We have the go-ahead to pitch a robotic lawn mower to the big garden-tool brand we already supply. They'll sell it under their own name to people with up to 700 m² of grass who won't bury a boundary wire, and who are tired of trimming along walls by hand. Plan on 50,000 a year. They reopen the price every spring, so works cost has to start below €330 and leave us room to come down.

It should drive at 0.4 m/s or more, cut at least 180 mm wide at 2,500 rpm, and leave no more than 40 mm standing along a wall. The owner sets the cut anywhere from 25 to 55 mm without tools. It has to climb 15 degrees, keep clear of toys and pets, and run 90 minutes on 18 V at 55 W average. People will hose it down, so IPX5. Keep it under 12 kg and inside 700 x 480 x 280 mm, because the carton is fixed. EN 50636-2-107 applies, and I want everything that cuts standing still within 2 seconds of a stop or a lift. The dock is finished and stays as it is: two sprung contacts 112 mm apart, centred on the lane, touching about 160 mm above the ground and reaching 60 mm back over the nose. It gives 21 V and 2 A.

In-house we have moulding, presses, machining, welding, a paint line, board assembly and final assembly. Around us are the usual foundries, forges, extruders, rubber and foam converters, tube benders, spring makers, blow moulders, and motor and battery houses.

**Design reasoning**

**What 700 m² and a 15 degree bank ask for**

At 0.45 m/s and 200 mm width, 90 minutes sweep 0.45 × 0.2 × 5,400 = 486 m², or about 390 m² with a fifth lost to overlap. Two runs a day cover the lawn. A run takes 55 W × 1.5 h = 83 Wh, so the pack is 18 V, 5 Ah, 90 Wh.

At 10.55 kg, a 15 degree bank pulls back with 27 N. I allow 15 N for rolling in grass. That is 42 N, or 21 N × 0.099 m = 2.1 N·m at each of two driven wheels.

**Big wheels in front, casters behind**

Two driven front wheels steer by their difference in speed, and two casters trail. Leading casters would meet roots with a 43 mm radius instead of 99 mm. Four driven wheels would grip better, but two more gearmotors at 0.66 kg bring the mass to at least 11.4 kg, add two drivers, and scrub the turf in every turn.

Each driven wheel has a 25 W brushless motor with a 90:1 planetary gearbox: 2.1 N·m rated, 4 N·m peak, 260 degrees/s. That gives 0.72 rev/s × 0.62 m = 0.45 m/s. A 6801 bearing outside the gearbox carries the wheel. Gearmotors and battery lie low in a front bay, which puts an estimated 60% of the weight on the drive wheels.

**One disc for the lawn, a small one for the wall**

The main disc carries three swinging blades of 35 × 18 × 0.6 mm, which sweep 200 mm. A rigid bar would put the rotor's energy, about 18 J, into a stone. A swinging blade of 2.4 g, its middle moving at 21.5 m/s, brings about 0.55 J. The 60 W motor drives the disc directly, with no belt to wear or guard.

Moving this disc out to the wall would bring its whole sweep within reach of a foot. A second disc on the right does that job. Its blades reach 215 mm from the centre line and the housing ends at 231 mm, so 16 mm lies between them. A grille with 5.8 mm slots keeps fingers out from below. Both cutters share the same hub, blades and blade screws, which helps the price.

The edge disc has one height, 58 mm. Linking it to the height setting would need a second slide and another moving seal. One height costs less, but leaves the border above the 55 mm asked for, so this stays open until the brand answers.

**Four-fifths of a turn for 40 mm**

A knob under the lid turns a lead screw of 50 mm lead, so 288 degrees move the deck from 20 to 60 mm. A 2 mm lead would take 20 turns. So steep a screw can run back: 10 N of deck weight gives 10 × 0.05 / 2π = 0.08 N·m. A sprung ball in the knob's ten flutes holds 5 mm steps, and two teeth on the shut lid lock the knob.

The motor cup rests on the screw's carriage and can rise 15 mm on two 8 mm rods, with two ball bushings on each. The guard's comb reaches 5 mm below the blades, so a bump meets the comb and lifts the deck. The motor, its travel and the float stack up under the lid, and the top still stays at 247 mm.

**Stop, lift and bump**

Either end of the red stop key brings a magnet to its own Hall switch. When the mower is lifted, the casters drop 12 mm and their magnets leave two more switches. Both signals act in hardware, by turning motor bridges off and loading their phases with 1.2 ohm resistors: the key stops all four motors, and both casters hanging stop the two cutters. I estimate 1.5 s for the main disc. A single caster may hang over a hollow for 1 s before the controller stops the cutters, unless the mower tilts. With the disc's 1.5 s that makes 2.5 s, which is too long. The delay must come down to 0.3 s, which would mean more halts over hollows, but make 1.8 s.

The bumper moves 10 mm on two springs. At full speed the mower carries ½ × 10.55 × 0.45² = 1.1 J, and the springs take about 24 N × 10 mm = 0.24 J. The wheel brakes and the hard stops take the rest. A longer stroke would soften this but lengthen the nose.

**Finding the way and the dock**

Satellite positioning with corrections works in the open but weakens beside a house. Two cameras 60 mm apart cover that gap and also see toys and pets. A single camera would have to infer distance. The cameras sit on one aluminium bar so that their spacing holds. The satellite antenna lies under the pod's cap, with a clear view of the sky.

Two nickel-plated brass contacts in plastic fins stand on the nose, 112 mm apart, to suit the dock. The charge switch stays open unless the pack is between 0 and 45 °C.

**One dry box**

All boards but the cameras' sit in a tub under an inner cover. A 3.4 mm silicone cord in a 2.4 mm groove is held down by seventeen screws. Shell and lid can then be drained rather than sealed. The pod, which holds the cameras' board, has a gasket of its own. Wheel shafts have lip seals, and a bellows closes the hole round the moving motor cup. The battery has its own bay and hatch below, so changing it leaves the main seal shut.

Thick motor leads run above the drive board and signal leads below them. The blade motor's lead has slack for height and float together. Leads leave through slit grommets in 13 mm holes that pass their plugs.

**Moulds for 50,000 a year**

This volume pays for moulds. The tub, skirt, guards and wheel bodies are PP-GF30. An aluminium tub, even at 2.5 mm against 3.5 mm, would weigh (2.7 × 2.5) / (1.12 × 3.5) = 1.7 times as much and need machining. Most visible parts are ASA, which stands sunlight. Of the plastics, only the shell and the pod cap are painted. The discs are PA6-GF30. Hubs, camera bar and heat spreader are die-cast, caster stems and blade screws cold headed, and blades and contacts stamped.

Walls are mostly 2 to 3.5 mm with draft. Only the seats that need it, such as those for wheel bearings and ball bushings, are machined after moulding.

**Building and opening it**

The tub takes wheel drives, skirt and casters, then rods, carriage and deck, then the main boards and cover. Wheels and edge cutter follow, then the finished shell and the nose. The battery goes in from below, and discs, blades and edge guard come last. For service, the nose comes off first with two screws, because it covers the shell's front pair. The shell then lifts off after its own eight and unplugs outside the seal. Blades change with one screw each; those at the edge need the grille off first.

**Check against the brief**

- Speed: met, 0.45 m/s.
- Width and cutter speed: met, 200 mm and 2,500 rpm.
- Height: met for the main disc, 20 to 60 mm in 5 mm steps. Missed for the edge strip, which is always cut at 58 mm and will show beside a short lawn. Does the brand accept that, or pay for the second slide and seal?
- Wall strip: 16 mm by geometry, leaving 24 mm for steering error; to be tested.
- Slope: torque isn't shown. The 2.1 N·m needed takes the whole rating, and rests on my 15 N for rolling. That drag has to be measured on grass, and how long the motors can go above their rating towards the 4 N·m peak; if that isn't enough, they need a higher rating. With the centre of mass an estimated 0.115 m up and the casters 0.305 m behind the axle, climbing takes 27 × 0.115 / 0.305 = 10 N off the 60 N on the front wheels. Grip then needs at least 27 / 50 = 0.54 for the bank alone and up to 42 / 50 = 0.84 with rolling; to be tested on wet grass. If they slip, the tread needs more bite.
- Toys and pets: to be tested.
- Run time: open. 90 Wh / 55 W = 1.6 h takes a full pack, but a diode keeps it a little under the dock's 21 V, which may use up the 7 Wh to spare. The 55 W draw and the charge are to be tested; if they fall short, the pack needs more capacity or the diode a lower drop.
- Lawn area: two runs make 2 × 390 = 780 m² against 700 m², so met if the run time and the fifth for overlap hold. Recharging takes over 2.5 h at 2 A.
- Size and mass: met, 621 × 420 × 247 mm and 10.55 kg.
- Dock: met, 112 mm apart with bare metal at 160 mm height, about 41 mm behind the bumper's tip.
- 2 s stop: estimated at 1.5 s from the key or with both casters hanging; to be tested. Missed at 1 + 1.5 = 2.5 s if only one caster hangs and the mower stays level, until the controller's delay is cut to 0.3 s. Missed too for a lift at the nose alone: it relies on the tilt signal, which has to allow a 15 degree bank, so the front needs a lift sensor of its own, and a part that drops to work it, since the drive wheels are fixed.
- IPX5 and the standard: to be tested. The weak spot is a full-speed bump, which I estimate at 240 N. It can catch a child's leg, so a safe bump is missed: the bumper needs a longer stroke, to be worked out within the 60 − 41 = 19 mm that the dock leaves, less some overlap for its contacts.
- Cost: not costed. Shared cutter parts, the fixed edge height, little paint and the moulded tub serve it. A costing of parts, labour and overheads must show a works cost under €330, with room to come down, before the pitch.

The model below has neither the front lift sensor, the longer bumper stroke nor the shorter caster delay yet, and all three hold up its release. The tread waits for the wet bank, the wheel motors for the drag on grass, the pack for the tests of draw and charge, and the edge height for the brand's answer.

design.py (build123d, millimetres) builds the pieces and their assembly, and ends with product, the parts list, where each made piece names the folder of its shop programs. Its other words: bodies: what moves as one, the first standing still; joins: how the copies of a body hold; joints: a tree, each at 0 in the pose drawn; stops: copies that meet at the end of a range; couples: gears, screws, belts and cables; followers: pushed along until they touch; rolls: how it runs on the floor; springs: their two ends; cables: drawn only; order: each copy with the way it comes from, and how far; show: about six seconds of the product at work; along: threaded on before the wire is fixed; slings: cloth or cord fast to two bodies; yearly: how many are made in a year; spec: the ratings, loads, sizes and flows of such a product; drives: what moves each axis; tolerances: datums, sizes and fits that matter, by piece. Part 1 of 4:

FILE: design.py
"""Wire-free robotic lawn mower with an edge cutter. x forward, y left, z up; origin on the ground under the drive axle."""
import functools
import math

from build123d import *
from build123d.topology import SkipClean


# ---------------------------------------------------------------- mouldings in general
WALL, THICK_WALL, THIN_WALL, RIB = 2.5, 3, 2, 1.8
DRAFT, LOW_DRAFT, SHUT_OFF = 1, 0.75, 3.2
FULL = 999  # a corner radius as large as its edges allow
CREASE = 15  # faces that meet at more degrees than this form a corner; inside ones take a radius of half the wall, and hidden outside ones a wall more
BIG_BOSS, BIG_PILOT, BIG_CLEAR, BIG_DEPTH = 8.4, 3.3, 4.6, 12.5  # for tapping screws 4.2 x 13
SMALL_BOSS, SMALL_PILOT, SMALL_CLEAR, SMALL_DEPTH = 6, 2.3, 3.3, 8.6  # for tapping screws 2.9 x 9.5
BOARD = 1.6

# ---------------------------------------------------------------- running gear
AXLE_Z, HALF_TRACK = 99, 163
WHEEL_R, TREAD_R, RIM_R, TREAD_HALF, RIM_HALF = 99, 87.5, 85, 21, 22
LUG_ROWS, SPOKES, COVER_R, COVER_SCREW_R, COVER_SCREW_TURN, CAP_R = 30, 5, 81.8, 56, 48, 12.5
CAP_BORE_R, CAP_CATCH_Z, CAP_BARB, WEB_BACK, WEB_FACE = 10.8, 13.5, 0.5, -1, 2
WHEEL_TURN, TREAD_TURN = {1: 0, -1: 46}, -11
SHAFT_D, SHAFT_FLATS, HUB_FOOT, HUB_TOP = 12, 10, -18, 5
WHEEL_RIBS, WHEEL_RIB, WHEEL_RIB_TOP, WHEEL_RING_R, WHEEL_FILLET = 10, 2.2, 11.5, 43, 1.4
GEAR_D, GEAR_LENGTH, GEAR_FACE_Y, GEAR_PCD, GEAR_RATIO, WHEEL_MOTOR_LENGTH = 42, 50, 118, 35, 90, 48
MOUNT_Y, MOUNT_FLANGE, MOUNT_PITCH, MOUNT_SPIGOT_R, MOUNT_SEAL_R = 101, 4, 25, 24.4, 26.5
BEARING_Y, BEARING_D, SEAL_Y, MOUNT_NOSE_Y = 122, 21, 127.5, 132.5  # for a bearing 6801 and a seal 12 x 21 x 4
SHAFT_PLAY = 0.03  # the output shaft is 12 f7, so that it slides into its bearing and no press loads the gearbox
GEAR_PILOT, SCREW_RING, SCREW_RING_DEPTH = (25, 2), (4, 1), 0.75  # the gearbox's spigot, and an O-ring round each of its screws
CASTER_X, CASTER_Y, CASTER_R, CASTER_HALF, TRAIL, CASTER_DROP = -283, 115, 43, 27.5, 22, 12
FORK_Z, FORK_T, FORK_Y, FORK_BEND_R, FORK_WIDTH, STEM_D, STEM_TOP = 95, 3, -28, 3, 26, 10, 162.5
TOWER_FOOT, TOWER_TOP, BUSH_D, BUSH_LENGTH, BUSH_SEAT, BUSH_FLANGE = 103, 140, 14, 14, 7, 2  # longer than the caster's drop: collar and clip keep the bushes in

# ---------------------------------------------------------------- skin
# The crown that hood, top panel, lid and stop key follow: heights on the centre line and fall at y = 100, as Bezier rows from nose to tail.
CROWN_X, CROWN_HALF = (190, -385), 135
CROWN_HEIGHT, CROWN_FALL = (125, 213, 250, 243, 251.5, 226), (19, 14, 12, 14, 15, 18)
# The shell's creases, one row a station from nose to tail; a point without z lies on the crown, or at SHELL_FOOT_Z if it is the foot's.
#    opening      hood         valley            fender ridge      shoulder          foot
SHELL_ROWS = [
    ((110, 0), (158, 0), (170, 0), (180, 0), (184, 0, 117), (185, 0)),
    ((108, 25), (155, 40), (166, 43), (175, 46), (178, 52, 117), (179, 52)),
    ((104, 47), (148, 72), (157, 77), (165, 81), (165, 93, 117), (166, 94)),
    ((99, 58), (138, 87), (146, 93), (156, 99, 134), (152, 121, 116), (153, 122)),
    ((93, 64), (124, 93), (129, 101, 148), (144, 113, 143), (140, 149, 101), (141, 150)),
    ((87, 67), (112, 96), (116, 105, 153), (134, 123, 152), (125, 172, 97), (126, 173)),
    ((80, 69), (100, 98), (103, 108, 158), (123, 131, 161), (112, 183, 104), (113, 184)),
    ((66, 70), (80, 101), (82, 113, 167), (100, 144, 178), (103, 184, 139), (103, 186)),
    ((45, 71), (52, 105), (54, 119, 178), (66, 155, 197), (77, 183, 176), (77, 186)),
    ((20, 72), (22, 109), (24, 125, 188), (30, 160, 210), (40, 183, 201), (40, 187)),
    ((-8, 73), (-8, 112), (-8, 131, 195), (-5, 162, 214), (0, 183, 209), (0, 187)),
    ((-40, 74), (-40, 114), (-40, 136, 200), (-40, 162, 210), (-40, 183, 201), (-40, 187)),
    ((-75, 74), (-75, 116), (-75, 139, 203), (-75, 162, 201), (-77, 181, 182), (-77, 187)),
    ((-120, 74), (-120, 117), (-120, 138, 208), (-120, 158, 197), (-120, 176, 184), (-120, 186)),
    ((-190, 74), (-190, 116), (-190, 133, 213), (-190, 150, 202), (-190, 166, 190), (-190, 179)),
    ((-255, 73), (-260, 112), (-260, 127, 215), (-260, 142, 206), (-260, 156, 196), (-260, 172)),
    ((-290, 70), (-300, 108), (-300, 122, 215), (-300, 135, 208), (-300, 148, 200), (-304, 167)),
    ((-313, 64), (-328, 101), (-328, 112, 215), (-327, 123, 210), (-326, 134, 205), (-337, 154)),
    ((-327, 53), (-345, 86), (-346, 94, 217), (-347, 102, 215), (-348, 110, 213), (-367, 126)),
    ((-336, 32), (-356, 52), (-360, 55), (-363, 58), (-367, 62), (-393, 72)),
    ((-340, 0), (-361, 0), (-366, 0), (-371, 0), (-376, 0), (-404, 0))]
SHELL_FOOT_Z = 78
FENDER_SWELL = [0.3, 0.3, 0.3, 0.7, 2.6, 5.4, 7, 4.6, 1.8, 0.8, 0.4, 0.3, 0.2, *[0.1] * 8]  # the crown between ridge and shoulder, at each station
# The flank behind the wheel, for the last stations: heights of waist, band top and band foot, the band's step, and the waist's swell.
FLANK_ROWS = [(166, 135, 112, 0.6, 0), (160, 133, 117, 0.8, 0), (160, 133, 121, 2.5, 0), (163, 136, 122, 4, 0), (166, 139, 123, 5, 0), (168, 141, 124, 5, 0), (171, 142, 125, 5, 1), (175, 146, 129, 4, 5), (179, 153, 142, 2, 8), (181, 155, 145, 2, 8)]
ARCH_R, RIM_FRONT_Z, RIM_REAR_Z, RIM_TAIL_Z, NOSE_GAP_Z = 106, 102, 108, 111, 107.5
EMBOSS, NOSE_LIP, TAIL_SWELL = 1, [(124, 119, 4), (161, 99)], 9  # the raised lip over the bumper, and the swell round the tail plate
SHELL_SCREWS = [(x, s * y) for x, y in ((127, 79), (-75, 109), (-238, 109), (-356, 32)) for s in (1, -1)]
SHELL_WALL, SHELL_BLEND, SKIRT_WALL, SHELL_BOSS, BRIDGE_X = 3.2, 1.2, 3.5, 20, -273
PANEL_EDGE = [(118, 0), (115, 30), (107, 60), (96, 75), (78, 82), (40, 88), (-40, 95), (-115, 97), (-196, 95), (-280, 90), (-318, 85), (-337, 73), (-348, 45), (-353, 0)]
PANEL_GAP, PANEL_LIFT = 0.3, 3
PANEL_SCREWS = [(x, s * y) for x, y in ((20, 80), (-110, 85), (-215, 84), (-312, 75)) for s in (1, -1)]
CUP_DEPTH = 9
WELL_PLAN = [(-26.2, 10, FULL), (-28, 61.5, 30), (-150, 61.5, FULL), (-249, 58.5, 22), (-254, 16, FULL)]
WELL_Z, KEY_FLOOR_Z = 223, 206
LID_PLAN = [(-84, 19, 6), (-63, 40, 4), (-63, 60.3, 2), (-150, 60.3, FULL), (-243, 57.3, 18), (-247, 16, FULL)]
HINGE_X, HINGE_Z, HINGE_Y, HINGE_PIN, HINGE_WIDTH, HINGE_REACH, HINGE_STEP, LID_OPEN = -236, 236.4, 35, 5, 6, 30, 2.5, 96
LUG_T, TOOTH_R, TOOTH_ANGLE, LID_CATCHES, CATCH_Z = 3.6, 12.4, 222, [(-85, 54), (-85, -54)], 225.7  # the lid's stop teeth and magnets
TOOTH_ROOT_R, TOOTH_ROOT_ANGLE = 8.8, 231  # a blunt tooth, which bears on its stop and hardly bends
KEY_PLAN = [(-27.2, 10, FULL), (-29, 60.5, 29), (-62, 60.5, 2), (-62, 38, 3), (-71.3, 28, 3)]
KEY_HUMP = {227: [(-18, 36, 7), (-58, 46, 3), (-70, 27, 3)], 245: [(-30, 9, 4), (-60, 20, 3), (-68.5, 18, 3)]}
KEY_FACE = [(-20, 223.5), (-34, 236.5), (-75, 245.5)]
KEY_X, KEY_STEM_Y, KEY_TRAVEL, KEY_SEAT_Z, KEY_YOKE_Z, KEY_MAGNET_Y, KEY_MAGNET_Z = -45, 40, 5, 221, 201.5, 50, 195.4
KEY_CHAMFER = 0.7  # the key's foot clears the fillet of its well
KEY_STOP_Y, KEY_STOP_Z, KEY_STOP_ROOT = (50, 56.5), KEY_FLOOR_Z + KEY_TRAVEL, 229.5
KEY_FOOT_Z = KEY_STOP_Z + 2  # the skirt of a tilted key stays off the floor
CAP_PLANS = {222: [(111.5, 18, FULL), (103, 63, 27), (42, 63, 3), (35, 50, 3), (8, 47, 10)],
             228.5: [(105, 16, FULL), (97, 55, 22), (46, 56, 3), (38, 47, 3), (14, 45.5, 9)],
             233: [(76, 14, FULL), (72, 48, 14), (50, 49, 3), (42, 46, 3), (20, 45, 9)]}
BROW_Z, CAP_TOP_Z, BADGE_X = 222, 233, (23, 60)
POD_TOP_PLAN = [(107.5, 17, FULL), (99.5, 60.2, 24), (45, 60.2, 4)]
POD_FOOT_PLAN = [(95, 16, FULL), (89, 58, 21), (46, 58, 4)]
POD_FLOOR_Z, POD_RIM_Z, POD_CABLE_X = 176, 222.5, 56.5
POD_GASKET_T, POD_SQUEEZE = 2, 0.75  # soft closed-cell foam, 20 kPa at a quarter's squeeze
POD_SCREWS = [(x, s * y) for x, y in ((54, 28), (80, 30)) for s in (1, -1)]
CAP_SCREWS, CAP_SEAT_Z = [(72, 49.5), (72, -49.5)], 220  # in line with the middle of the gasket
LENS_Y, LENS_Z, LENS_D, BEZEL_X, BEZEL_HALF, BEZEL_Z = 30, 203, 14, 89, 49, (188.5, 215)
BAR_X, BAR_T, STEREO_X, BAR_SCREW_Y, BEZEL_GATE_Y = 79, 3, 70, 13, 45.5
FIN_Y, FIN_SCREW_X, FIN_TAIL_X, CONTACT_T = 56, 135, 153.5, 0.8
TAB_WIDTH, TAB_Z = 6.3, 133  # the contact's tail is a tab 6.3 x 0.8 to IEC 61210
FIN_PROFILE = [(129, 160), (145, 163.5), (149, 162), (163, 152.5), (162.5, 135), (129, 135)]
CONTACT_PROFILE = [(143, 158, 1), (153, 165, 2), (160.5, 157, 1), (160.5, 148, 1), (FIN_TAIL_X + TAB_WIDTH / 2, 148, 0.8), (FIN_TAIL_X + TAB_WIDTH / 2, TAB_Z, 1.5),
                   (FIN_TAIL_X - TAB_WIDTH / 2, TAB_Z, 1.5), (FIN_TAIL_X - TAB_WIDTH / 2, 153, 0.8), (143, 155.5, 0.8)]
CONTACT_HOLE = (FIN_TAIL_X, TAB_Z + 4, 1.7)  # for the receptacle's detent
RAIN_X, RAIN_Y, RAIN_PITCH = -214, -106, 8
BUMPER_PLANS = {58: [(166, 26, FULL), (169, 84, FULL), (161, 136, FULL), (129, 189, 8)],
                86: [(191, 27, FULL), (182, 84, FULL), (160, 136, FULL), (128, 189, 8)],
                95: [(199, 28, FULL), (185, 84, FULL), (160, 136, FULL), (128, 189, 8)],
                97.5: [(199, 28, FULL), (185, 84, FULL), (160, 136, FULL), (128, 189, 8)],
                103: [(193, 27, FULL), (180, 83, FULL), (157, 135, FULL), (125, 189, 8)]}
BUMPER_FRONT_VIEW = [(186.5, 101, 3), (186.5, 60.5, 9), (124, 60.5, 12), (82, 86, 8)]
BUMPER_BACK = [(178, 28), (168, 82), (149, 118), (114, 155), (114, 230)]
GUIDE_Y, GUIDE_Z, GUIDE_D, GUIDE_END_X, SLEEVE_X, BUMPER_SEAT_X, BUMPER_TRAVEL = 104, 86, 9, 132, 148, 167, 10
BUMPER_STOP_X, BUMPER_STOP_Y, BUMPER_STOP_Z = 190, 30, 93.5
NOSE_PLAN = [(166, 22, FULL), (158, 78, 40), (139, 116, FULL), (118, 138, 4)]
NOSE_Z, NOSE_HALF, NOSE_SCREW_Y, NOSE_SCREW_Z, NOSE_SEAT_X, NOSE_RIB_PITCH = (60.5, 99.5), 134, 59, 72, 126, 31
SKIRT_REAR = [(-343, 186, 75), (-389, 105, FULL), (-411, 38, FULL)]
SKIRT_LEFT_X, SKIRT_RIGHT_X, SKIRT_Z, SKIRT_TOP_Z, SKIRT_FOOT_Z, TOOTH_Z, TOOTH_PITCH = -107, -218, 99, 106.5, 44.5, (36.5, 40.5), 22
SKIRT_NOTCH_Y, SKIRT_NOTCH_Z, SKIRT_NOTCH_ANGLE = -126, 80, 25  # the right end wall is cut back for the swivelling caster
SKIRT_SCREWS = [(-124, 143), (-233, 143), (-233, -143), (-351, 90), (-351, -90)]
TAIL_STRIP = [(101, 214), (146.5, 189), (131, 182.5), (104, 193), (76, 190)]
TAIL_STRIP_Z, TAIL_PLATE, STRIP_PARTING_X, PLATE_PARTING_X = (190, 217), [(88.5, 145.5), (113, 111.5)], -381.7, -404.2
STRIP_GROOVE, STRIP_RECESS = [(107, 207.5, 1), (137, 190, 1), (132, 188, 1), (106, 202, 1)], [(64, 209, 3), (60, 195, 3)]
EDGE_X, EDGE_Y, EDGE_BLADE_Z, EDGE_PIVOT_R, EDGE_DISC_R, EDGE_MOTOR_Z, EDGE_MOTOR_D, EDGE_MOTOR_LENGTH = -157, -166, 58, 22.5, 32, 84.5, 42, 48
EDGE_REAR_X, EDGE_FRONT_X, EDGE_OUT_Y, EDGE_IN_Y, EDGE_FOOT_Z, EDGE_TOP_Z = -292, -43, -225, -191.5, 37, 104.5
EDGE_LOBE_Z, EDGE_DISH = 61, 3  # the edge cutter has one fixed height
GRILLE_Z, GRILLE_R, GRILLE_BAR, GRILLE_PITCH, GRILLE_BARS, GRILLE_TIE_X = (47.5, 53), 52, 3, 8.8, 13, 28  # slots of 5.8 keep a finger from the edge blades
GRILLE_SCREWS = [(a * 44.5, b * 5 * GRILLE_PITCH, z) for a in (1, -1) for b, z in ((1, EDGE_LOBE_Z), (-1, 72))]
EDGE_RIBS, EDGE_RIB_Z, EDGE_RIB_PITCH, BLOCK_HALF, BLOCK_TOP_Z = 6, 70, 3.3, 27, 140
EDGE_SCREWS = [(-115, -146), (-199, -146), (-157, -123)]
BLOCK_SCREWS = [(-177, -133), (-137, -133)]

# ---------------------------------------------------------------- chassis, all
TUB_FRONT, TUB_REAR, TUB_HALF, BAY_REAR = 112, -325, 90, -34
TUB_PLAN = [(TUB_FRONT, TUB_HALF, 25), (TUB_REAR, TUB_HALF, 30)]
TUB_WALL, COVER_WALL, BAY_Z, FLOOR_Z, FLANGE_Z, OUTER_WALL_Z = 3.5, 3, 66, 102, 132, 165
FLANGE_TOP, FLOOR_TOP, TUB_FILLET = FLANGE_Z + TUB_WALL, FLOOR_Z + TUB_WALL, TUB_WALL / 2
SEAL_Z = FLANGE_TOP + 2.4
FLANGE_PLAN = [(138, 88, 14), (85, 120, 30), (-106, 120, 8), (-106, 153, 8), (-312, 151, 40), (-361, 106, 40), (-372, 40, 40)]
OUTER_WALLS = [((-104, 116.4), (40, 116.4)), ((-104, -116.4), (40, -116.4)), ((-280, 148), (-112, 148)), ((-280, -148), (-209, -148)), ((-363.6, -42), (-363.6, 42))]
GUSSET_X, GUSSET_Z = [(-60, 117), (-92, 117), (-140, 134), (-178, 134), (-222, 148), (-252, 148)], 116
GROOVE, GASKET_D = (-1, 4.6), 3.4  # a round section in silicone of 30 Shore A
COVER_SCREWS = [(x, s * y) for x, y in ((124, 30), (84, 102), (46, 102), (-48, 102), (-125, 102), (-210, 102), (-268, 102), (-324, 86), (-337, 14)) for s in (1, -1) if (x, s) != (-337, -1)]
PEGS, PEG_D, PEG_TOP = [(-168, 102), (-168, -102)], 6, 168  # they centre the cover before it meets the lead screw and the rods
COVER_TOP_PLAN = [(94, TUB_HALF, 42), (TUB_REAR, TUB_HALF, 30)]
COVER_TOP_Z, PEDESTAL_Z, CONSOLE_Z, CONSOLE_X, CONSOLE_HALF = 160, 188.7, 219.5, (-232, -76), 52
BATTERY_X, BATTERY_Y, BATTERY_SIZE, BATTERY_Z, BATTERY_BAY, BATTERY_ROOF_Z, BATTERY_LEAD_Y, FOAM_T = 58, -10, (52, 132, 44), 68, (55, 154), 114.8, 69, 4
BATTERY_SOCKET, BATTERY_SOCKET_TOP = (14, 9.8), 9  # a six-pole panel socket in two rows, pitch 4.2
HATCH_SCREWS, HATCH_Z, HATCH_GASKET_T = [(BATTERY_X + dx, y) for dx in (-37, 37) for y in (-70, 0, 70)], 63.2, 4  # closed-cell foam, squeezed by 1.2 at 0.3 N/mm
HATCH_SEAT_Z = HATCH_Z - 1.5
DRIVE_BOARD_AT, DRIVE_BOARD_SIZE, DRIVE_BOARD_HOLES = (10, 0, 126), (140, 130), [(x, y) for x in (-64, 64) for y in (-59, 59)]
COMPUTE_AT, COMPUTE_SIZE, COMPUTE_HOLES = (-272, 0, 117), (76, 144), [(x, y) for x in (-33, 33) for y in (-67, 67)]
MODULE_SIZE, MODULE_Z, MODULE_PLUGS = (40, 55, 1.2), 1.5, [(s * 16.96, -2.5) for s in (-1, 1)]  # the Compute Module 5 format, on two DF40 connectors of 100 poles
CHIP_SIZE, CHIP_TOP, PAD_T = (17, 17), MODULE_Z + MODULE_SIZE[2] + 1.4, 1
SPREADER_SIZE, SPREADER_SCREW_Y, SPREADER_Z, SPREADER_BASE, SPREADER_FINS = (36, 74), 32, CHIP_TOP + 0.8 * PAD_T, 3, 6
KEYPAD_AT, KEYPAD_SIZE, KEYPAD_HOLES = (-126, 0, 208.3), (80, 76), [(x, y) for x in (-35, 35) for y in (-33, 33)]
KEYS, KEY_HOLE, FOIL_T = [(18, 17 * (k - 1.5)) for k in range(4)], 14, 0.15  # the plungers touch the foil; a key takes 2.4 to 4.6 N
DISPLAY_X, DISPLAY_SIZE, BUZZER_AT, SOUND_PORT = -4, (20, 52), (-25, 21), 5
STEREO_SIZE, HALL_SIZE, HALL_PITCH, HALL_OFFSET = (88, 19), (36, 16), 28, 5
# Each Hall switch is surely on above 20.5 mT and off below 10.5; all magnets turn their north pole to it.
# Lift: 150 mT on the ground, on to 5.9 of the caster's drop, off from 8.9. Stop: 8.5 mT at rest, 31 pressed, 28 if pressed at one end or edge. Bumper: 8 mT at rest, on from 5.6 of its travel.
LIFT_SWITCH, LIFT_SWITCH_Z, LIFT_FLANGE, BUMP_BOARD_X, BUMP_BOARD_Y, BUMP_BOARD_Z, STOP_BOARD_Z = (36, 14, 7), STEM_TOP + 1.5, 2, 99.2, 46, 92, 185.9
MAGNET, LIFT_MAGNET, STOP_MAGNET, BUMP_MAGNET, BUMP_MAGNET_X, MAGNET_EDGE = (6, 3), (6, 6), (6, 4), (15, 6), 122, 0.5
GROMMETS = {"camera": (22, 45), "charge": (22, -52), "edge": (-157, -70), "rain": (-112, -72), "left lift": (-255, 68), "right lift": (-255, -68)}
DRIVE_PLUGS = {"battery": (54, 44), "charge": (62, 14), "left wheel": (-10, 57), "right wheel": (-10, -57), "blade": (-61, 30), "edge": (-61, -30), "compute": (-36, 10), "keypad": (-62, -4),
               "left bumper": (62, -6), "right bumper": (62, -20), "left stop": (30, 58), "right stop": (30, -58), "rain": (44, -58), "left lift": (18, 58), "right lift": (18, -58)}
COMPUTE_PLUGS = {"drive": (31, 20), "camera": (31, -3), "GNSS": (22, 66), "LTE": (-8, -66)}
KEYPAD_PLUG, HALL_PLUG, STEREO_PLUGS = (32, -12), (0, 3), {"compute": (0, 0), "left": (LENS_Y, 0), "right": (-LENS_Y, 0)}
MIXED_LEADS, TWIN_LEADS, SENSOR_LEAD = [(3, -0.9), (1.8, 1.8)], [(1.8, 1.2), (1.8, -1.2)], 2.5  # diameter, and offset in the grommet
GROMMET_HOLE, VENT_AT = 13, (-300, 30)  # a finished lead passes the hole with its connector, and then takes its slit grommet
ANTENNA_AT, ANTENNA_SIZE, ANTENNA_HOLES, GNSS_PLATE, GNSS_PATCH = (-192, -72, 121), (60, 20), [(-25, 5), (25, -5)], (28, 70, 1), (25, 25, 8)
CONNECTORS, CONNECTOR_LENGTH = {"camera": (22, 22, 195), "charge": (25, -30, 166), "rain": (-160, -96, 200), "edge": (EDGE_X, EDGE_Y + 8, 153)}, 20  # where shell and edge cutter unplug

# ---------------------------------------------------------------- cutting deck, all
DECK_X, BLADE_Z, PIVOT_R, DISC_R, BLADES = -146, 60, 73.6, 84, 3
CUT_RANGE, FLOAT = 40, 15
BLADE_SIZE, BLADE_HOLE_X, BLADE_PLAY, SHOULDER_D, BLADE_HOLE, EDGE_ANGLE = (35, 18, 0.6), 9, 0.4, 6, 7, 15
BLADE_ROOM, RELIEF_D, RELIEF = BLADE_SIZE[2] + BLADE_PLAY, 3.1, 1
HUB_PCD, HUB_R, HUB_FLANGE, HUB_LENGTH, HUB_DROP, HUB_SPIGOT, CUTTER_SHAFT, CUTTER_FLATS = 24, 16, 7.5, 13, 19.5, 14, 8, 7
INSERT_HOLE, INSERT_FLANGE, INSERT_BOSS = 5.6, 7.9, 11.5  # for heat-set inserts M4, 6.3 over the knurl
DISH, GUARD_R, GUARD_Z, GUARD_FOOT_Z, CUP_R, CUP_ARM_Z, CUP_RIM_Z, BUSHING_TOP = 4.5, 105, 82.5, 64, 31, 160.5, 180, 195.5
COMB_R, COMB_Z, COMB_TOOTH, COMB_PITCH, COMB_TEETH = 110, 55, 3, 11, 15  # the comb meets the ground before blades and screws do, and lifts the deck
BUSHING_D, BUSHING_LENGTH, BUSHING_BORE = 15, 17, 14.93  # linear ball bushings LM8SUU, two on each rod
CUP_Z = GUARD_Z + WALL
BLADE_MOTOR_Z, BLADE_MOTOR_D, BLADE_MOTOR_LENGTH, MOTOR_PCD, MOTOR_PILOT = CUP_Z + THICK_WALL, 52, 60, 32, 18
MOTOR_GASKET_R, MOTOR_GASKET_T, MOTOR_RECESS_R, MOTOR_RECESS = (19.5, 23), 1, (19.2, 25.8), 0.8  # the recess leaves the rubber room to spread
COLLAR_R, COLLAR_Z, CUFF, CUFF_Z, BELLOWS_T = 40, 113, 6, 146, 1.1
ROD_X, ROD_Y, ROD_Z, ROD_D, ROD_LENGTH, ROD_CHAMFER, ROD_SEAT, SOCKET_Z, SLEEVE_BORE = -192, 34, 104, 8, 113, 1, 7.92, 110.5, 8.2
SCREW_X, SCREW_D, LEAD, NUT_D, NUT_LENGTH, NUT_SCREW_Y, JOURNAL_Z = -208, 10, 50, 16, 16, 12, 111
CARRIAGE_Z, UPPER_SOCKET_Z = SOCKET_Z + CUT_RANGE, BUSHING_TOP + FLOAT
KNOB_R, KNOB_Z, KNOB_SEAT_Z, KNOB_TOP, DETENTS, FLUTE_D, FLUTE_R = 20, 220.5, 230.5, 236, 10, 6.4, 22
LOCK_R, LOCK_TOP, LOCK_TOOTH = 18.3, 240, 3.6  # two teeth of the shut lid stand in the knob's crown, and lock the height
BALL_D, BALL_Z, BALL_TRAVEL, DETENT_SCREWS = 6, 225, 1.6, [(SCREW_X + 30, 8.7), (SCREW_X + 30, -8.7)]


# ================================================================ sketching and feature helpers
SkipClean.clean = False  # lofted faces stay as they are drawn


def slope(degrees):
    return math.tan(math.radians(degrees))


def both(half):
    """A plan from its left half, nose to tail."""
    return [*half, *((x, -y, *rest) for x, y, *rest in reversed(half) if y)]


def both_ways(half):
    """A front view (y, z) from its left half."""
    return [*half, *((-y, z, *rest) for y, z, *rest in reversed(half) if y)]


def rect(x0, x1, y0, y1, r=0):
    return [(x0, y0, r), (x1, y0, r), (x1, y1, r), (x0, y1, r)]


def around(x, y, length, width, r=0):
    return rect(x - length / 2, x + length / 2, y - width / 2, y + width / 2, r)


def polar(r, angle, x=0, y=0):
    return x + r * math.cos(math.radians(angle)), y + r * math.sin(math.radians(angle))


def outline(corners, grow=0, z=0):
    """The closed sketch through corners (x, y, radius) at height z, set outward by grow."""
    points, count = [Vector(c[0], c[1], z) for c in corners], len(corners)
    sense = math.copysign(1, sum(a.X * b.Y - b.X * a.Y for a, b in zip(points, points[1:] + points[:1])))
    sides = [points[(k + 1) % count] - points[k] for k in range(count)]
    ways = [side.normalized() for side in sides]
    turns = [math.atan2(ways[k - 1].cross(ways[k]).Z, ways[k - 1].dot(ways[k])) for k in range(count)]
    wanted = [min((c[2] if len(c) > 2 else 0) * abs(math.tan(turns[k] / 2)), sides[k].length, sides[k - 1].length) for k, c in enumerate(corners)]
    fits = [min(1, 0.96 * sides[k].length / max(wanted[k] + wanted[(k + 1) % count], 1e-6)) for k in range(count)]
    arcs = []
    for k, point in enumerate(points):
        before, after, half = ways[k - 1], ways[k], abs(math.tan(turns[k] / 2))
        out = [Vector(w.Y, -w.X) * sense for w in (before, after)]
        corner = point + (out[0] + out[1]) * (grow / (1 + out[0].dot(out[1])))
        reach = wanted[k] and max(wanted[k] * min(fits[k], fits[k - 1]) + grow * sense * math.tan(turns[k] / 2), 0.3 * half)
        arcs.append((corner - before * reach, corner + after * reach, before, reach))
    edges = []
    for k, (start, end, way, reach) in enumerate(arcs):
        if reach:
            edges.append(Edge.make_tangent_arc(start, way, end))
        edges.append(Edge.make_line(end, arcs[(k + 1) % count][0]))
    return Wire(edges)


def stack(plan, *levels):
    """A ruled loft of a plan through levels (z, grow), or (z, grow, a plan of its own)."""
    return Solid.make_loft([outline(own[0] if own else plan, grow, z) for z, grow, *own in levels], ruled=True)


def prism(plan, z0, z1, grow=0):
    return Solid.extrude(Face(outline(plan, grow, z0)), (0, 0, z1 - z0))


def drafted(plan, tip, root, grow=0, at=None, draft=DRAFT):
    """An extrusion that widens from tip to root, and has the plan's size at the height at (the tip's, if not given)."""
    rate = math.copysign(slope(draft), root - tip)
    return stack(plan, *((z, grow + rate * (z - (tip if at is None else at))) for z in (tip, root)))


def spun(profile, x=0, y=0):
    """A revolve of the corners (r, z, radius) about the upright through x, y."""
    return Pos(x, y) * Solid.revolve(Plane.XZ * Face(outline(profile)), 360, Axis.Z)


def pin(x, y, d, z0, z1):
    return Solid.make_cylinder(d / 2, abs(z1 - z0), Plane((x, y, min(z0, z1))))


def post(x, y, d, tip, root, draft=LOW_DRAFT):
    """A boss, or a cored hole, that is d across at its tip."""
    return spun([(0, tip), (d / 2, tip), (d / 2 + slope(draft) * abs(root - tip), root), (0, root)], x, y)


def boss(x, y, d, tip, floor, radius=1):
    """A boss that is d across at its tip, and stands on a floor with a fillet."""
    root, under = d / 2 + slope(LOW_DRAFT) * abs(floor - tip), floor - math.copysign(1, tip - floor)
    return spun([(0, tip), (d / 2, tip), (root, floor, radius), (root + radius + 0.1, floor), (root + radius + 0.1, under), (0, under)], x, y)


def pilot(x, y, d, mouth, end):
    """The cored hole for a tapping screw: d across where the thread bites, 4 mm in."""
    return post(x, y, d - 2 * slope(LOW_DRAFT) * (abs(end - mouth) - 4), end, mouth + math.copysign(1, mouth - end))


def socket(x, y, d, mouth, end):
    """The cored hole for a rod or journal: d across at its end."""
    return post(x, y, d, end, mouth + math.copysign(1, mouth - end))


def lead_in(x, y, d, mouth, end, chamfer):
    """The cone at the mouth of a bore that is d across."""
    way = math.copysign(1, end - mouth)
    return spun([(0, mouth - way), (d / 2 + chamfer + 1, mouth - way), (d / 2 - 1, mouth + way * (chamfer + 1)), (0, mouth + way * (chamfer + 1))], x, y)


def rib(a, b, tip, root, t=RIB):
    length, angle = math.dist(a, b), math.degrees(math.atan2(b[1] - a[1], b[0] - a[0]))
    return Pos(*a) * Rot(Z=angle) * drafted(rect(0, length, -t / 2, t / 2), tip, root, draft=LOW_DRAFT)


def hollow_post(x, y, bore, clear, seat, root, wall=WALL):
    """A tower that a screw goes up in: its body, and the bore with the screw's hole."""
    way = math.copysign(1, root - seat)
    return post(x, y, bore + 2 * wall - 0.6, seat, root), [post(x, y, bore, seat + way * wall, root + way * 4), pin(x, y, clear, seat - way, seat + way * (wall + 1))]


def screw_tower(x, y, seat, floor):
    """The same for a tapping screw 4.2, on a floor under it: filleted at its foot, and round the screw's head."""
    bore, head = 9, seat - WALL
    return boss(x, y, bore + 2 * WALL - 0.6, seat, floor, WALL / 2), [rounded(post(x, y, bore, head, floor - 5), 0.5, at_height(head)), pin(x, y, BIG_CLEAR, head - 1, seat + 1)]


def put(*solids):
    add(list(solids), clean=False)


def cut(*solids):
    add(list(solids), clean=False, mode=Mode.SUBTRACT)


def keep(solid):
    add(solid, clean=False, mode=Mode.INTERSECT)


def common(a, b):
    return Compound([s for part in a.solids() for s in (part.intersect(b) or ShapeList()).solids()])


def less(a, *others):
    return Compound(a.cut(*others).solids())


def blunt(plan, least):
    """A plan whose corners have at least that radius, so that a fillet can run round them."""
    return [(x, y, max(radius, least)) for x, y, radius in plan]


def sharp_edges(shape, where, inside):
    """A shape's inside corners, or its outside edges, whose middles pass the test where."""
    sides, found = {}, []
    for face in shape.faces():
        for edge in face.edges():
            sides.setdefault(edge, []).append(face)
    for edge, faces in sides.items():
        if len(faces) == 2 and where(middle := edge @ 0.5):
            a, b = (face.normal_at(middle) for face in faces)
            if a.get_angle(b) > CREASE and (a.cross(b).dot(edge % 0.5) < 0) == inside:
                found.append(edge)
    return found


def at_height(*heights):
    return lambda p: any(abs(p.Z - z) < 0.01 for z in heights)


def rounded(body, radius, where):
    """A body, or the room in one, with those of its edges rounded."""
    return body.solid().fillet(radius, sharp_edges(body, where, inside=False))


def filleted(body, radius, where):
    """A body with those of its inside corners filled to a radius."""
    return body.solid().fillet(radius, sharp_edges(body, where, inside=True))


def ease(piece, radius, where):
    """Fillets inside corners of the piece that is being built."""
    fillet(sharp_edges(piece.part, where, inside=True), radius)


ALONG_X = Plane.YZ.location  # a sketch in (y, z), extruded along x
ALONG_Y = Plane.XZ.location  # a sketch in (x, z), extruded along -y


# ================================================================ sculpted surfaces
def crown(x, y):
    t, n = (CROWN_X[0] - x) / (CROWN_X[0] - CROWN_X[1]), len(CROWN_HEIGHT) - 1
    return sum(math.comb(n, k) * t ** k * (1 - t) ** (n - k) * (h - fall * (y / 100) ** 2) for k, (h, fall) in enumerate(zip(CROWN_HEIGHT, CROWN_FALL)))


@functools.cache
def under_crown(lift):
    """All that lies under the crown, raised by lift."""
    step = (CROWN_X[1] - CROWN_X[0]) / (len(CROWN_HEIGHT) - 1)
    grid = [[(CROWN_X[0] + k * step, side * CROWN_HALF, h + lift + (1 - 2 * abs(side)) * fall * (CROWN_HALF / 100) ** 2) for side in (-1, 0, 1)]
            for k, (h, fall) in enumerate(zip(CROWN_HEIGHT, CROWN_FALL))]
    return Solid.extrude(Face.make_bezier_surface(grid), (0, 0, -200))


def crease(points, steps):
    """The left half of a line round the body, square to the centre plane at both ends."""
    speeds = [abs(points[a].Y / (steps[a] - steps[b])) for a, b in ((1, 0), (-2, -1))]
    return Edge.make_spline(points, [(0, speeds[0], 0), (0, -speeds[1], 0)], parameters=steps, scale=False)


def steps_along(*lines):
    steps = [0]
    for k in range(1, len(lines[0])):
        steps.append(steps[-1] + sum((line[k] - line[k - 1]).length for line in lines) / len(lines))
    return steps


def skinned(bands, steps, capped=False):
    """A solid lofted from crease to crease: each band is two lines, or three if it is crowned. Flat first and last lines may be capped."""
    faces = []
    for band in bands:
        left = Shell.make_loft([Wire([crease(line, steps)]) for line in band], ruled=len(band) == 2).faces()[0]
        faces += [left, left.mirror(Plane.XZ)]
    for line in (bands[0][0], bands[-1][-1]) if capped else ():
        edge = crease(line, steps)
        faces.append(Face(Wire([edge, edge.mirror(Plane.XZ)])))
    return Solid(Shell(faces)).fix()


def level(line, z):
    return [Vector(p.X, p.Y, z) for p in line]


@functools.cache
def shell_lines():
    """The shell's outer lines from its top opening to its foot, and their common steps."""
    on_crown = lambda p: Vector(*p) if len(p) > 2 else Vector(*p, crown(*p))
    opening, hood, valley, ridge, shoulder = ([on_crown(row[k]) for row in SHELL_ROWS] for k in range(5))
    foot, steps = [Vector(*row[5], SHELL_FOOT_Z) for row in SHELL_ROWS], steps_along(hood, valley, ridge, shoulder)
    band = [on_crown(((a.X + b.X) / 2, (a.Y + b.Y) / 2)) for a, b in zip(opening, hood)]
    middle = [(a + b) / 2 for a, b in zip(ridge, shoulder)]
    guide = crease(middle, steps)
    fender = [m + (b - a).cross(guide.tangent_at(m)).normalized() * swell for m, a, b, swell in zip(middle, ridge, shoulder, FENDER_SWELL)]
    flank, first = [], len(SHELL_ROWS) - len(FLANK_ROWS)
    for k, (top, low) in enumerate(zip(shoulder, foot)):
        if k < first:
            flank.append([top + (low - top) * share for share in (0.25, 0.5, 0.75)])
            continue
        waist_z, band_top, band_foot, step, swell = FLANK_ROWS[k - first]
        inward = Vector(top.X - low.X, top.Y - low.Y).normalized()
        lower = low + inward * (slope(2) * (band_foot - low.Z)) + Vector(0, 0, band_foot - low.Z)
        upper = lower + inward * step + Vector(0, 0, band_top - band_foot)
        flank.append([upper + (top - upper) * ((waist_z - upper.Z) / (top.Z - upper.Z)) - inward * min(swell, 0.85 * (waist_z - upper.Z) / (top.Z - upper.Z) * (top - upper).dot(inward)), upper, lower])
    return [opening, band, hood, valley, ridge, fender, shoulder, *map(list, zip(*flank)), foot], steps


@functools.cache
def shell_bands(depth):
    """The shell's bands, depth under its outer face."""
    lines, steps = shell_lines()
    moved = []
    for k, line in enumerate(lines):
        guide, row = crease(line, steps), []
        for i, p in enumerate(line):
            runs = [lines[j + 1][i] - lines[j][i] for j in (k - 1, k) if 0 <= j < len(lines) - 1]
            normals = [run.cross(guide.tangent_at(p)).normalized() for run in runs]
            shift = (normals[0] + normals[-1]) / (1 + normals[0].dot(normals[-1]))
            shift = Vector(0, 0, 1 / shift.Z) if k == 0 else Vector(shift.X, shift.Y) if k == len(lines) - 1 else shift
            row.append(p - Vector(shift.X, shift.Y * (0 < i < len(line) - 1), shift.Z) * depth)
        moved.append(row)
    return [moved[a:b + 1] for a, b in ((0, 2), (2, 3), (3, 4), (4, 6), (6, 7), (7, 8), (8, 9), (9, 10))]


def blended(bands, k):
    """The bands with a narrow fillet band in the crease that follows band k."""
    line = bands[k][-1]
    before, after = ([p + (q - p).normalized() * min(SHELL_BLEND, (q - p).length / 4) for p, q in zip(line, other)] for other in (bands[k][-2], bands[k + 1][1]))
    middle = [(a + b) / 4 + p / 2 for a, p, b in zip(before, line, after)]
    return [*bands[:k], [*bands[k][:-1], before], [before, middle, after], [after, *bands[k + 1][1:]], *bands[k + 2:]]


def shell_layer(outer, inner, first=0):
    """The wall between two depths under the shell's face. The whole shell has fillets in its valley, and inside under its ridge and shoulder."""
    a, b = shell_bands(outer)[first:], shell_bands(inner)[first:]
    if not first:
        a, b = blended(a, 1), blended(blended(b, 3), 2)
    return skinned([*a, [a[-1][-1], b[-1][-1]], *b, [b[0][0], a[0][0]]], shell_lines()[1])


def shell_reliefs():
    """What is open under the shell's rim: the wheel arches, the gap over the bumper and the notch for the edge motor."""
    side = [(230, RIM_FRONT_Z), (0, RIM_FRONT_Z), (-ARCH_R, RIM_REAR_Z), (-450, RIM_TAIL_Z), (-450, 40), (230, 40)]
    notch = [(EDGE_X - BLOCK_HALF - 3.5, 90), (EDGE_X - BLOCK_HALF - 1, BLOCK_TOP_Z + 1.5, 9), (EDGE_X + BLOCK_HALF + 1, BLOCK_TOP_Z + 1.5, 9), (EDGE_X + BLOCK_HALF + 3.5, 90)]
    return [ALONG_Y * prism(side, -240, 240), *(ALONG_Y * pin(0, AXLE_Z - 1, 2 * ARCH_R + 1, s * 166, s * 240) for s in (1, -1)),
            ALONG_X * prism(both_ways([(100, NOSE_GAP_Z), (118, NOSE_GAP_Z - 9)]), 130, 230), ALONG_Y * prism(notch, 150, 240)]


def shell_seat(x, y):
    return round(crown(x, y)) - SHELL_BOSS


def cup_seat(x, y):
    return round(crown(x, y)) - CUP_DEPTH


GATE_Z = round(crown(BRIDGE_X, 0) - 0.1, 1)
FIN_SCREWS = [(FIN_SCREW_X, FIN_Y), (FIN_SCREW_X, -FIN_Y)]
RAIN_PLAN = around(RAIN_X, RAIN_Y, 23, 12.5, 6)


# ================================================================ the skin
def make_shell():
    with BuildPart() as shell:
        put(shell_layer(0, SHELL_WALL))
        raised = shell_layer(-EMBOSS, EMBOSS, first=3)
        put(common(raised, ALONG_X * prism(both_ways(NOSE_LIP), 100, 230)), common(raised, ALONG_X * prism(PLATE_VIEW, -440, -290, TAIL_SWELL)))
        cut(*shell_reliefs())
        put(less(common(prism(around(BRIDGE_X, 0, 24, 150), 200, 260), under_crown(-0.7)), under_crown(-0.7 - SHELL_WALL)), post(BRIDGE_X, 0, 10, GATE_Z, GATE_Z - 2))  # a brace with the gate's pad
        bosses = [post(x, y, BIG_BOSS, shell_seat(x, y), 250) for x, y in SHELL_SCREWS]
        cups = [post(x, y, SMALL_BOSS + 4.2, cup_seat(x, y) - THIN_WALL, 250) for x, y in PANEL_SCREWS + FIN_SCREWS]
        put(common(Compound(bosses + cups), under_crown(-1.4)))
        ease(shell, SHELL_WALL / 4, lambda p: any(math.dist((p.X, p.Y), at) < BIG_BOSS for at in SHELL_SCREWS[:4] + PANEL_SCREWS + FIN_SCREWS))
        cut(*(pilot(x, y, BIG_PILOT, shell_seat(x, y), shell_seat(x, y) + SHELL_BOSS - 4.5) for x, y in SHELL_SCREWS),
            *(post(x, y, SMALL_BOSS + 0.6, cup_seat(x, y), 250).fuse(pin(x, y, SMALL_CLEAR, cup_seat(x, y) - 3, 250)) for x, y in PANEL_SCREWS + FIN_SCREWS),
            *(pin(FIN_TAIL_X, y, 8.8, 135, 165) for _, y in FIN_SCREWS), prism(RAIN_PLAN, 210, 240, 0.1))
    return shell.part


STRIP_VIEW = both_ways([(40, TAIL_STRIP_Z[1], FULL), *((y, z, 2) for y, z in TAIL_STRIP), (40, TAIL_STRIP_Z[0] - 2, FULL)])
PLATE_VIEW = both_ways([(*TAIL_PLATE[0], 14), (*TAIL_PLATE[1], 2)])


def seen_from_behind(view, widest):
    return ALONG_X * stack(view, *((x, -abs(x - widest) * slope(SHUT_OFF)) for x in (-440, widest, -290)))


def tail_trim(front_view, widest, lift=0, recesses=()):
    with BuildPart() as trim:
        put(shell_layer(-1.9 - lift, -0.1 - lift, first=3))
        keep(seen_from_behind(front_view, widest))
        for view in recesses:
            cut(common(shell_layer(-2.6, -1.2, first=3), ALONG_X * drafted(view, -290, -440, at=-360, draft=LOW_DRAFT)))
    return trim.part


def make_tail_strip():
    return tail_trim(STRIP_VIEW, STRIP_PARTING_X, recesses=[both_ways(STRIP_RECESS), *([(s * y, z, r) for y, z, r in STRIP_GROOVE] for s in (1, -1))])


def make_tail_plate():
    return tail_trim(PLATE_VIEW, PLATE_PARTING_X, EMBOSS)


def panel_blank():
    """The top panel's plan with its bevelled edge."""
    edge = [Vector(x, y) for x, y in PANEL_EDGE]
    steps = steps_along(edge)
    guide = crease(edge, steps)
    inside = [p + Vector(0, 0, 1).cross(guide.tangent_at(p)) * 9 for p in edge]
    lifted = lambda line, lift: [Vector(p.X, round(p.Y, 6), crown(p.X, p.Y) + lift) for p in line]
    lines = [level(edge, 150), lifted(edge, 1.4), lifted(inside, 4.4), level(lifted(inside, 0), 270)]
    return skinned(list(zip(lines, lines[1:])), steps, capped=True)


KEY_POCKET_X = -72
POD_POCKET = both([(98.5, 17, FULL), (92.5, 60.4, 21), (44.4, 60.4, 4)])
CONSOLE_WINDOW = both([(CONSOLE_X[1] - 5, 47, 22), (SCREW_X + 36, 47, 10), (SCREW_X + 28, KNOB_R + 4, 4), (CONSOLE_X[0] + 3, KNOB_R + 4, 22)])
HINGE_SCREWS = [(HINGE_X + reach, s * HINGE_Y, WELL_Z + rise) for s in (1, -1) for reach, rise in ((0, 0), (HINGE_REACH, HINGE_STEP))]


def panel_wells(wall):
    """The wells under lid, stop key and camera pod, grown by wall."""
    back = lambda z: KEY_POCKET_X - wall - slope(DRAFT) * (z - 220)
    step = [(back(190), 190), (back(WELL_Z - wall), WELL_Z - wall, 1.5 * WALL - wall), (-300, WELL_Z - wall), (-300, 190)]
    well = less(drafted(both(WELL_PLAN), KEY_FLOOR_Z - wall, 255, wall, at=225), ALONG_Y * prism(step, -90, 90))
    return [rounded(body, WALL / 2 + wall / 2, lambda p: p.Z < 254) for body in (well, drafted(POD_POCKET, POD_FLOOR_Z - wall, 255, wall, at=186))]


def make_top_panel():
    with BuildPart() as panel:
        put(under_crown(PANEL_LIFT))
        keep(panel_blank())
        cut(under_crown(PANEL_GAP))
        for solid in panel_wells(WALL):
            put(common(solid, under_crown(1.5)))
        ease(panel, WALL / 2, lambda p: abs(p.Y) < 70)
        put(common(Compound([post(x, y, SMALL_BOSS, cup_seat(x, y), 250) for x, y in PANEL_SCREWS]), under_crown(1)))
        cut(*panel_wells(0))
        put(*(post(KEY_X, s * KEY_STEM_Y, 10.4, KEY_YOKE_Z, KEY_FLOOR_Z - 1) for s in (1, -1)))  # the stop key's guides
        plinths = [hollow_post(x, y, 6.6, SMALL_CLEAR, z, WELL_Z - 1) for x, y, z in HINGE_SCREWS[1::2]]
        put(*(plinth for plinth, _ in plinths), *(post(x, y, SMALL_BOSS, WELL_Z - 11, WELL_Z - 1) for x, y in LID_CATCHES))
        cut(prism(CONSOLE_WINDOW, WELL_Z - 4, WELL_Z + 1), pin(POD_CABLE_X, 0, GROMMET_HOLE + 4, 170, 180), *(hole for _, holes in plinths for hole in holes),
            *(pilot(x, y, SMALL_PILOT, WELL_Z, WELL_Z - 10) for x, y in LID_CATCHES), pin(BRIDGE_X, 0, 11, GATE_Z - 1, GATE_Z + 1),
            *(pin(KEY_X, s * KEY_STEM_Y, SMALL_BOSS + 0.7, 198, 210) for s in (1, -1)),
            *(pin(x, y, SMALL_CLEAR, 218, 225) for x, y, _ in HINGE_SCREWS[::2]),
            *(pin(x, y, SMALL_CLEAR, 170, 180) for x, y in POD_SCREWS),
            *(pilot(x, y, SMALL_PILOT, cup_seat(x, y), cup_seat(x, y) + SMALL_DEPTH) for x, y in PANEL_SCREWS),
            *(drain for s in (1, -1) for drain in (prism(around(-57, s * 20, 4, 10, 1.9), 200, 210), prism(around(60, s * 58, 12, 3.2, 1.5), 170, 178))))
    return panel.part


LUG_Y, LUG_R = HINGE_Y - HINGE_WIDTH / 2 - LUG_T / 2 - 0.4, HINGE_PIN / 2 + 4.3


def lid_bores(reach):
    return [ALONG_Y * pin(HINGE_X, HINGE_Z, HINGE_PIN + 0.3, s * (LUG_Y - 3), s * reach) for s in (1, -1)]

def hinge_lug(y):
    """A ring round the hinge pin, with a tooth behind it that stops the open lid."""
    tip = polar(TOOTH_R, TOOTH_ANGLE)
    side = [(tip[0], 15), tip, polar(TOOTH_ROOT_R, TOOTH_ROOT_ANGLE), (2, -LUG_R, 2), (6, -4.3, 3), (22, -4.3), (22, 15)]
    blank = drafted(rect(-15, 22, -LUG_T / 2, LUG_T / 2), -10, 15, at=0, draft=LOW_DRAFT)
    return Pos(HINGE_X, y, HINGE_Z) * common(blank, ALONG_Y * prism([(u + (v > 0) * math.copysign(0.3, u), v, *r) for u, v, *r in side], -5, 5))


def make_lid():
    with BuildPart() as lid:
        put(prism(both(LID_PLAN), 220, 255))
        cut(under_crown(0.5))
        put(*(hinge_lug(s * LUG_Y) for s in (1, -1)), *(rib((-90, s * LUG_Y), (HINGE_X + 20, s * LUG_Y), HINGE_Z - 4.3, 250, 1.6) for s in (1, -1)))
        put(*(less(rib((-92, s * 48), (HINGE_X + 4, s * 48), 220, 250, 1.4), under_crown(-3.4)) for s in (1, -1)))
        put(*(post(x - 15, y, 3.4, WELL_Z, 250) for x, y in LID_CATCHES), *(post(x, y, MAGNET[0] + 3, CATCH_Z, 250) for x, y in LID_CATCHES))  # feet and magnet seats
        put(*(drafted(around(SCREW_X + s * LOCK_R, 0, LOCK_TOOTH, LOCK_TOOTH, 0.6), KNOB_TOP + 0.5, 250) for s in (1, -1)))  # the height lock's teeth
        keep(under_crown(0.8 + WALL))
        cut(*lid_bores(70), *(hole for x, y in LID_CATCHES for hole in (pin(x, y, MAGNET[0] + 0.1, CATCH_Z - 1, CATCH_Z + MAGNET[1]), post(x, y, MAGNET[0] - 1, CATCH_Z + 6.5, CATCH_Z))))
    return lid.part


def hinge_pilots(beyond=0):
    """In a hinge block's own axes: x forward, y up from the pin."""
    return [Rot(X=-90) * pilot(x - HINGE_X, 0, SMALL_PILOT, z - HINGE_Z, z - HINGE_Z + 7.8).fuse(pin(x - HINGE_X, 0, SMALL_PILOT, z - HINGE_Z - beyond - 0.5, z - HINGE_Z - 0.4)) for x, _, z in HINGE_SCREWS[:2]]


def hinge_block(inward):
    """A cheek on two screws; from its inner face stand the hinge pin and the stop for the lid's tooth."""
    floor, step, half = WELL_Z - HINGE_Z, HINGE_REACH - 7, HINGE_WIDTH / 2
    side = [(-3.1, floor), (step, floor), (step, floor + HINGE_STEP), (HINGE_REACH + 3.2, floor + HINGE_STEP), (HINGE_REACH + 3.2, floor + 12, 2), (12, floor + 12, 8), (1.5, 3.8, 3), (-3.6, 3.8, 3)]
    face = [polar(TOOTH_ROOT_R, TOOTH_ROOT_ANGLE + LID_OPEN), polar(TOOTH_R, TOOTH_ANGLE + LID_OPEN)]
    hollow = [(3.3, floor + 2.4, 1), (step - 2.4, floor + 2.4, 1), (step - 2.4, floor + 4.9, 1), (HINGE_REACH - 3.5, floor + 4.9, 1), (HINGE_REACH - 3.5, floor + 9.4, 1),
              (12, floor + 9.4, 4), (3.3, 0.8, 1)]
    reach = half + LUG_T + 0.6
    with BuildPart() as block:
        put(drafted(side, inward * half, -inward * half, at=0, draft=0.6), post(0, 0, HINGE_PIN - 0.1, inward * reach, 0, draft=0.6),
            drafted([*face, (15, face[1][1], 1), (15, face[0][1], 1)], inward * reach, 0, at=inward * (half + 2), draft=0.6))
        cut(drafted(hollow, 0.5 * inward, -inward * (half + 1)), post(0, 0, 2.4, inward * half, -inward * (half + 1)), *hinge_pilots())
    return block.part


def make_left_hinge_block():
    with BuildPart() as block:
        put(hinge_block(1))
    return block.part


def make_right_hinge_block():
    with BuildPart() as block:
        put(hinge_block(-1))
    return block.part


def key_body(inset):
    """The stop key with its raised middle, inset under its face."""
    foot = KEY_FOOT_Z - bool(inset)
    plan = stack(both(blunt(KEY_PLAN, 2 * inset)), *([(foot, -inset)] if inset else [(foot, -KEY_CHAMFER), (foot + KEY_CHAMFER, 0)]), (250, -inset - slope(LOW_DRAFT) * (250 - foot)))
    hump = common(stack(None, *((z - inset, -inset * 0.7, both(blunt(own, 2 * inset))) for z, own in KEY_HUMP.items())), ALONG_Y * prism([*((x, z - inset) for x, z in KEY_FACE), (-75, 220), (-20, 220)], -50, 50))
    return common(under_crown(4.6 - inset).fuse(hump), plan)


def make_stop_key():
    with BuildPart() as key:
        put(key_body(0))
        cut(rounded(key_body(THIN_WALL), THIN_WALL / 2, lambda p: p.Z > KEY_SEAT_Z))
        for y in (KEY_STEM_Y, -KEY_STEM_Y):  # stems with spring seats
            put(post(KEY_X, y, SMALL_BOSS - 0.2, KEY_YOKE_Z, 231), rib((KEY_X - 5, y), (KEY_X + 5, y), KEY_SEAT_Z, 231, 1.4))
            cut(pilot(KEY_X, y, SMALL_PILOT, KEY_YOKE_Z, 226))
        for s in (1, -1):  # end stops in line with stems and magnets, so that a press on an edge gives the whole travel
            put(rib(*((KEY_X, s * y) for y in KEY_STOP_Y), KEY_STOP_Z, KEY_STOP_ROOT, 1))
    return key.part


def make_stop_yoke():
    """A magnet at each end, so that a press anywhere on the key trips a sensor; each lies on the floor of its pocket."""
    floor = KEY_MAGNET_Z - KEY_YOKE_Z
    with BuildPart() as yoke:
        put(prism(around(0, 0, 11, 2 * KEY_MAGNET_Y + 11, 5), -WALL, 0))
        for s in (1, -1):
            put(post(0, s * KEY_MAGNET_Y, STOP_MAGNET[0] + 3.6, floor - 1, -1))
            cut(socket(0, s * KEY_MAGNET_Y, STOP_MAGNET[0] + 0.1, 0, floor), pin(0, s * KEY_STEM_Y, SMALL_CLEAR, -3, 1))
    return yoke.part


def cap_body(inset):
    brow, *upper = CAP_PLANS.items()
    plan = both(brow[1])
    return stack(plan, (185 - inset, 0.6 - inset), (BROW_Z + 2.5 - inset / 3, -inset), *((z - inset, -inset / 2, both(own)) for z, own in upper))


def cap_reliefs():
    """The cap stands on the panel behind, and leaves the dark body bare under its brow."""
    return [under_crown(PANEL_LIFT + 0.3), ALONG_Y * prism([(160, BROW_Z), (78, BROW_Z), (78 - 44, BROW_Z - 44), (160, BROW_Z - 44)], -120, 120)]


BADGE_PLAN = rect(*BADGE_X, -41.5, 41.5, 8)


def make_pod_cap():
    with BuildPart() as cap:
        put(cap_body(0))
        cut(cap_body(2.2), *cap_reliefs())
        put(less(prism(BADGE_PLAN, CAP_TOP_Z - 1, CAP_TOP_Z + 1.2, 2.2), prism(BADGE_PLAN, CAP_TOP_Z - 2, CAP_TOP_Z + 2, 0.2)))
        put(*(common(post(x, y, SMALL_BOSS, CAP_SEAT_Z, CAP_TOP_Z), cap_body(1)) for x, y in CAP_SCREWS))
        lip = POD_RIM_Z + POD_GASKET_T - POD_SQUEEZE
        put(common(less(drafted(both(POD_TOP_PLAN), lip, 235, -0.4), drafted(both(POD_TOP_PLAN), 236, lip - 1, -1.6, at=lip)), cap_body(1)))  # presses the gasket
        cut(*(pilot(x, y, SMALL_PILOT, CAP_SEAT_Z, CAP_SEAT_Z + SMALL_DEPTH) for x, y in CAP_SCREWS))
    return cap.part


def make_badge():
    with BuildPart() as badge:
        put(prism(BADGE_PLAN, 0, 1.5))
    return badge.part


def pod_body(inset):
    return stack(None, (POD_FLOOR_Z + inset, -inset + bool(inset) * 0.3, both(POD_FOOT_PLAN)), (POD_RIM_Z + bool(inset), -inset, both(POD_TOP_PLAN)))


def pod_mouth(grow, back=BEZEL_X - THIN_WALL, front=125):
    return ALONG_X * drafted(rect(-BEZEL_HALF, BEZEL_HALF, *BEZEL_Z, 7), back, front, grow, at=97)


def make_pod_body():
    floor = POD_FLOOR_Z + THIN_WALL
    with BuildPart() as body:
        put(pod_body(0))
        cut(rounded(pod_body(THIN_WALL), THIN_WALL / 2, at_height(floor)), pod_mouth(0.05, back=82))
        towers = [hollow_post(x, y, 6, SMALL_CLEAR, CAP_SEAT_Z, POD_FLOOR_Z + 1, THIN_WALL) for x, y in CAP_SCREWS]
        put(*(tower for tower, _ in towers), *(post(x, y, SMALL_BOSS, POD_FLOOR_Z + 9.8, POD_FLOOR_Z + 1) for x, y in POD_SCREWS))
        ease(body, THIN_WALL / 4, at_height(floor))
        put(prism(around(POD_CABLE_X - 0.5, 0, GROMMET_HOLE + 5, GROMMET_HOLE + 4, 2), POD_FLOOR_Z + 1, POD_FLOOR_Z + COVER_WALL))
        cut(*(hole for _, holes in towers for hole in holes), pin(POD_CABLE_X, 0, GROMMET_HOLE, 170, 180),
            *(pilot(x, y, SMALL_PILOT, POD_FLOOR_Z, POD_FLOOR_Z + 8) for x, y in POD_SCREWS))
    return body.part


def make_pod_gasket():
    with BuildPart() as gasket:
        put(prism(both(POD_TOP_PLAN), 0, POD_GASKET_T))
        cut(prism(both(POD_TOP_PLAN), -1, 3, -2.6))
    return gasket.part


WINDOW_VIEW = both_ways([(BEZEL_HALF - 1.8, BEZEL_Z[1] - 1.8, 5), (BEZEL_HALF - 1.8, 193.5, 5), (22, 193.5, 2), (17, 196.5, 2)])


def make_camera_bezel():
    with BuildPart() as bezel:
        put(pod_mouth(0))
        keep(pod_body(0))
        cut(ALONG_X * drafted(WINDOW_VIEW, BEZEL_X, 125, at=97))
        cut(ALONG_X * drafted(both_ways([(43, 192.2, 0.6), (41, 190.2, 0.6)]), BEZEL_X + 3, 125, -0.2, at=97))  # the groove of the lower lip
        put(*(ALONG_X * post(s * BAR_SCREW_Y, LENS_Z, SMALL_BOSS, BAR_X, BEZEL_X - 1) for s in (1, -1)), ALONG_X * post(BEZEL_GATE_Y, LENS_Z, 3.2, BAR_X, BEZEL_X - 1))  # bosses, and the gate's post
        cut(*(ALONG_X * pin(s * LENS_Y, LENS_Z, LENS_D + 1.5, 80, 92) for s in (1, -1)), ALONG_X * pin(0, LENS_Z + 1, 12, BEZEL_X - 0.6, 92),
            *(ALONG_X * pilot(s * BAR_SCREW_Y, LENS_Z, SMALL_PILOT, BAR_X, BEZEL_X - 1.1) for s in (1, -1)))
    return bezel.part


def make_camera_window():
    with BuildPart() as window:
        put(prism(WINDOW_VIEW, 0, 1, -0.4))
    return window.part


def make_charging_contact():
    with BuildPart() as contact:
        put(prism(CONTACT_PROFILE, 0, CONTACT_T))
        cut(pin(*CONTACT_HOLE, -1, 2))
    return contact.part


def contact_place(side):
    return Pos(0, side * FIN_Y + CONTACT_T / 2) * ALONG_Y


def fin_place(side):
    """A fin's origin: the middle of its contact."""
    return Pos(152, side * FIN_Y, 149)
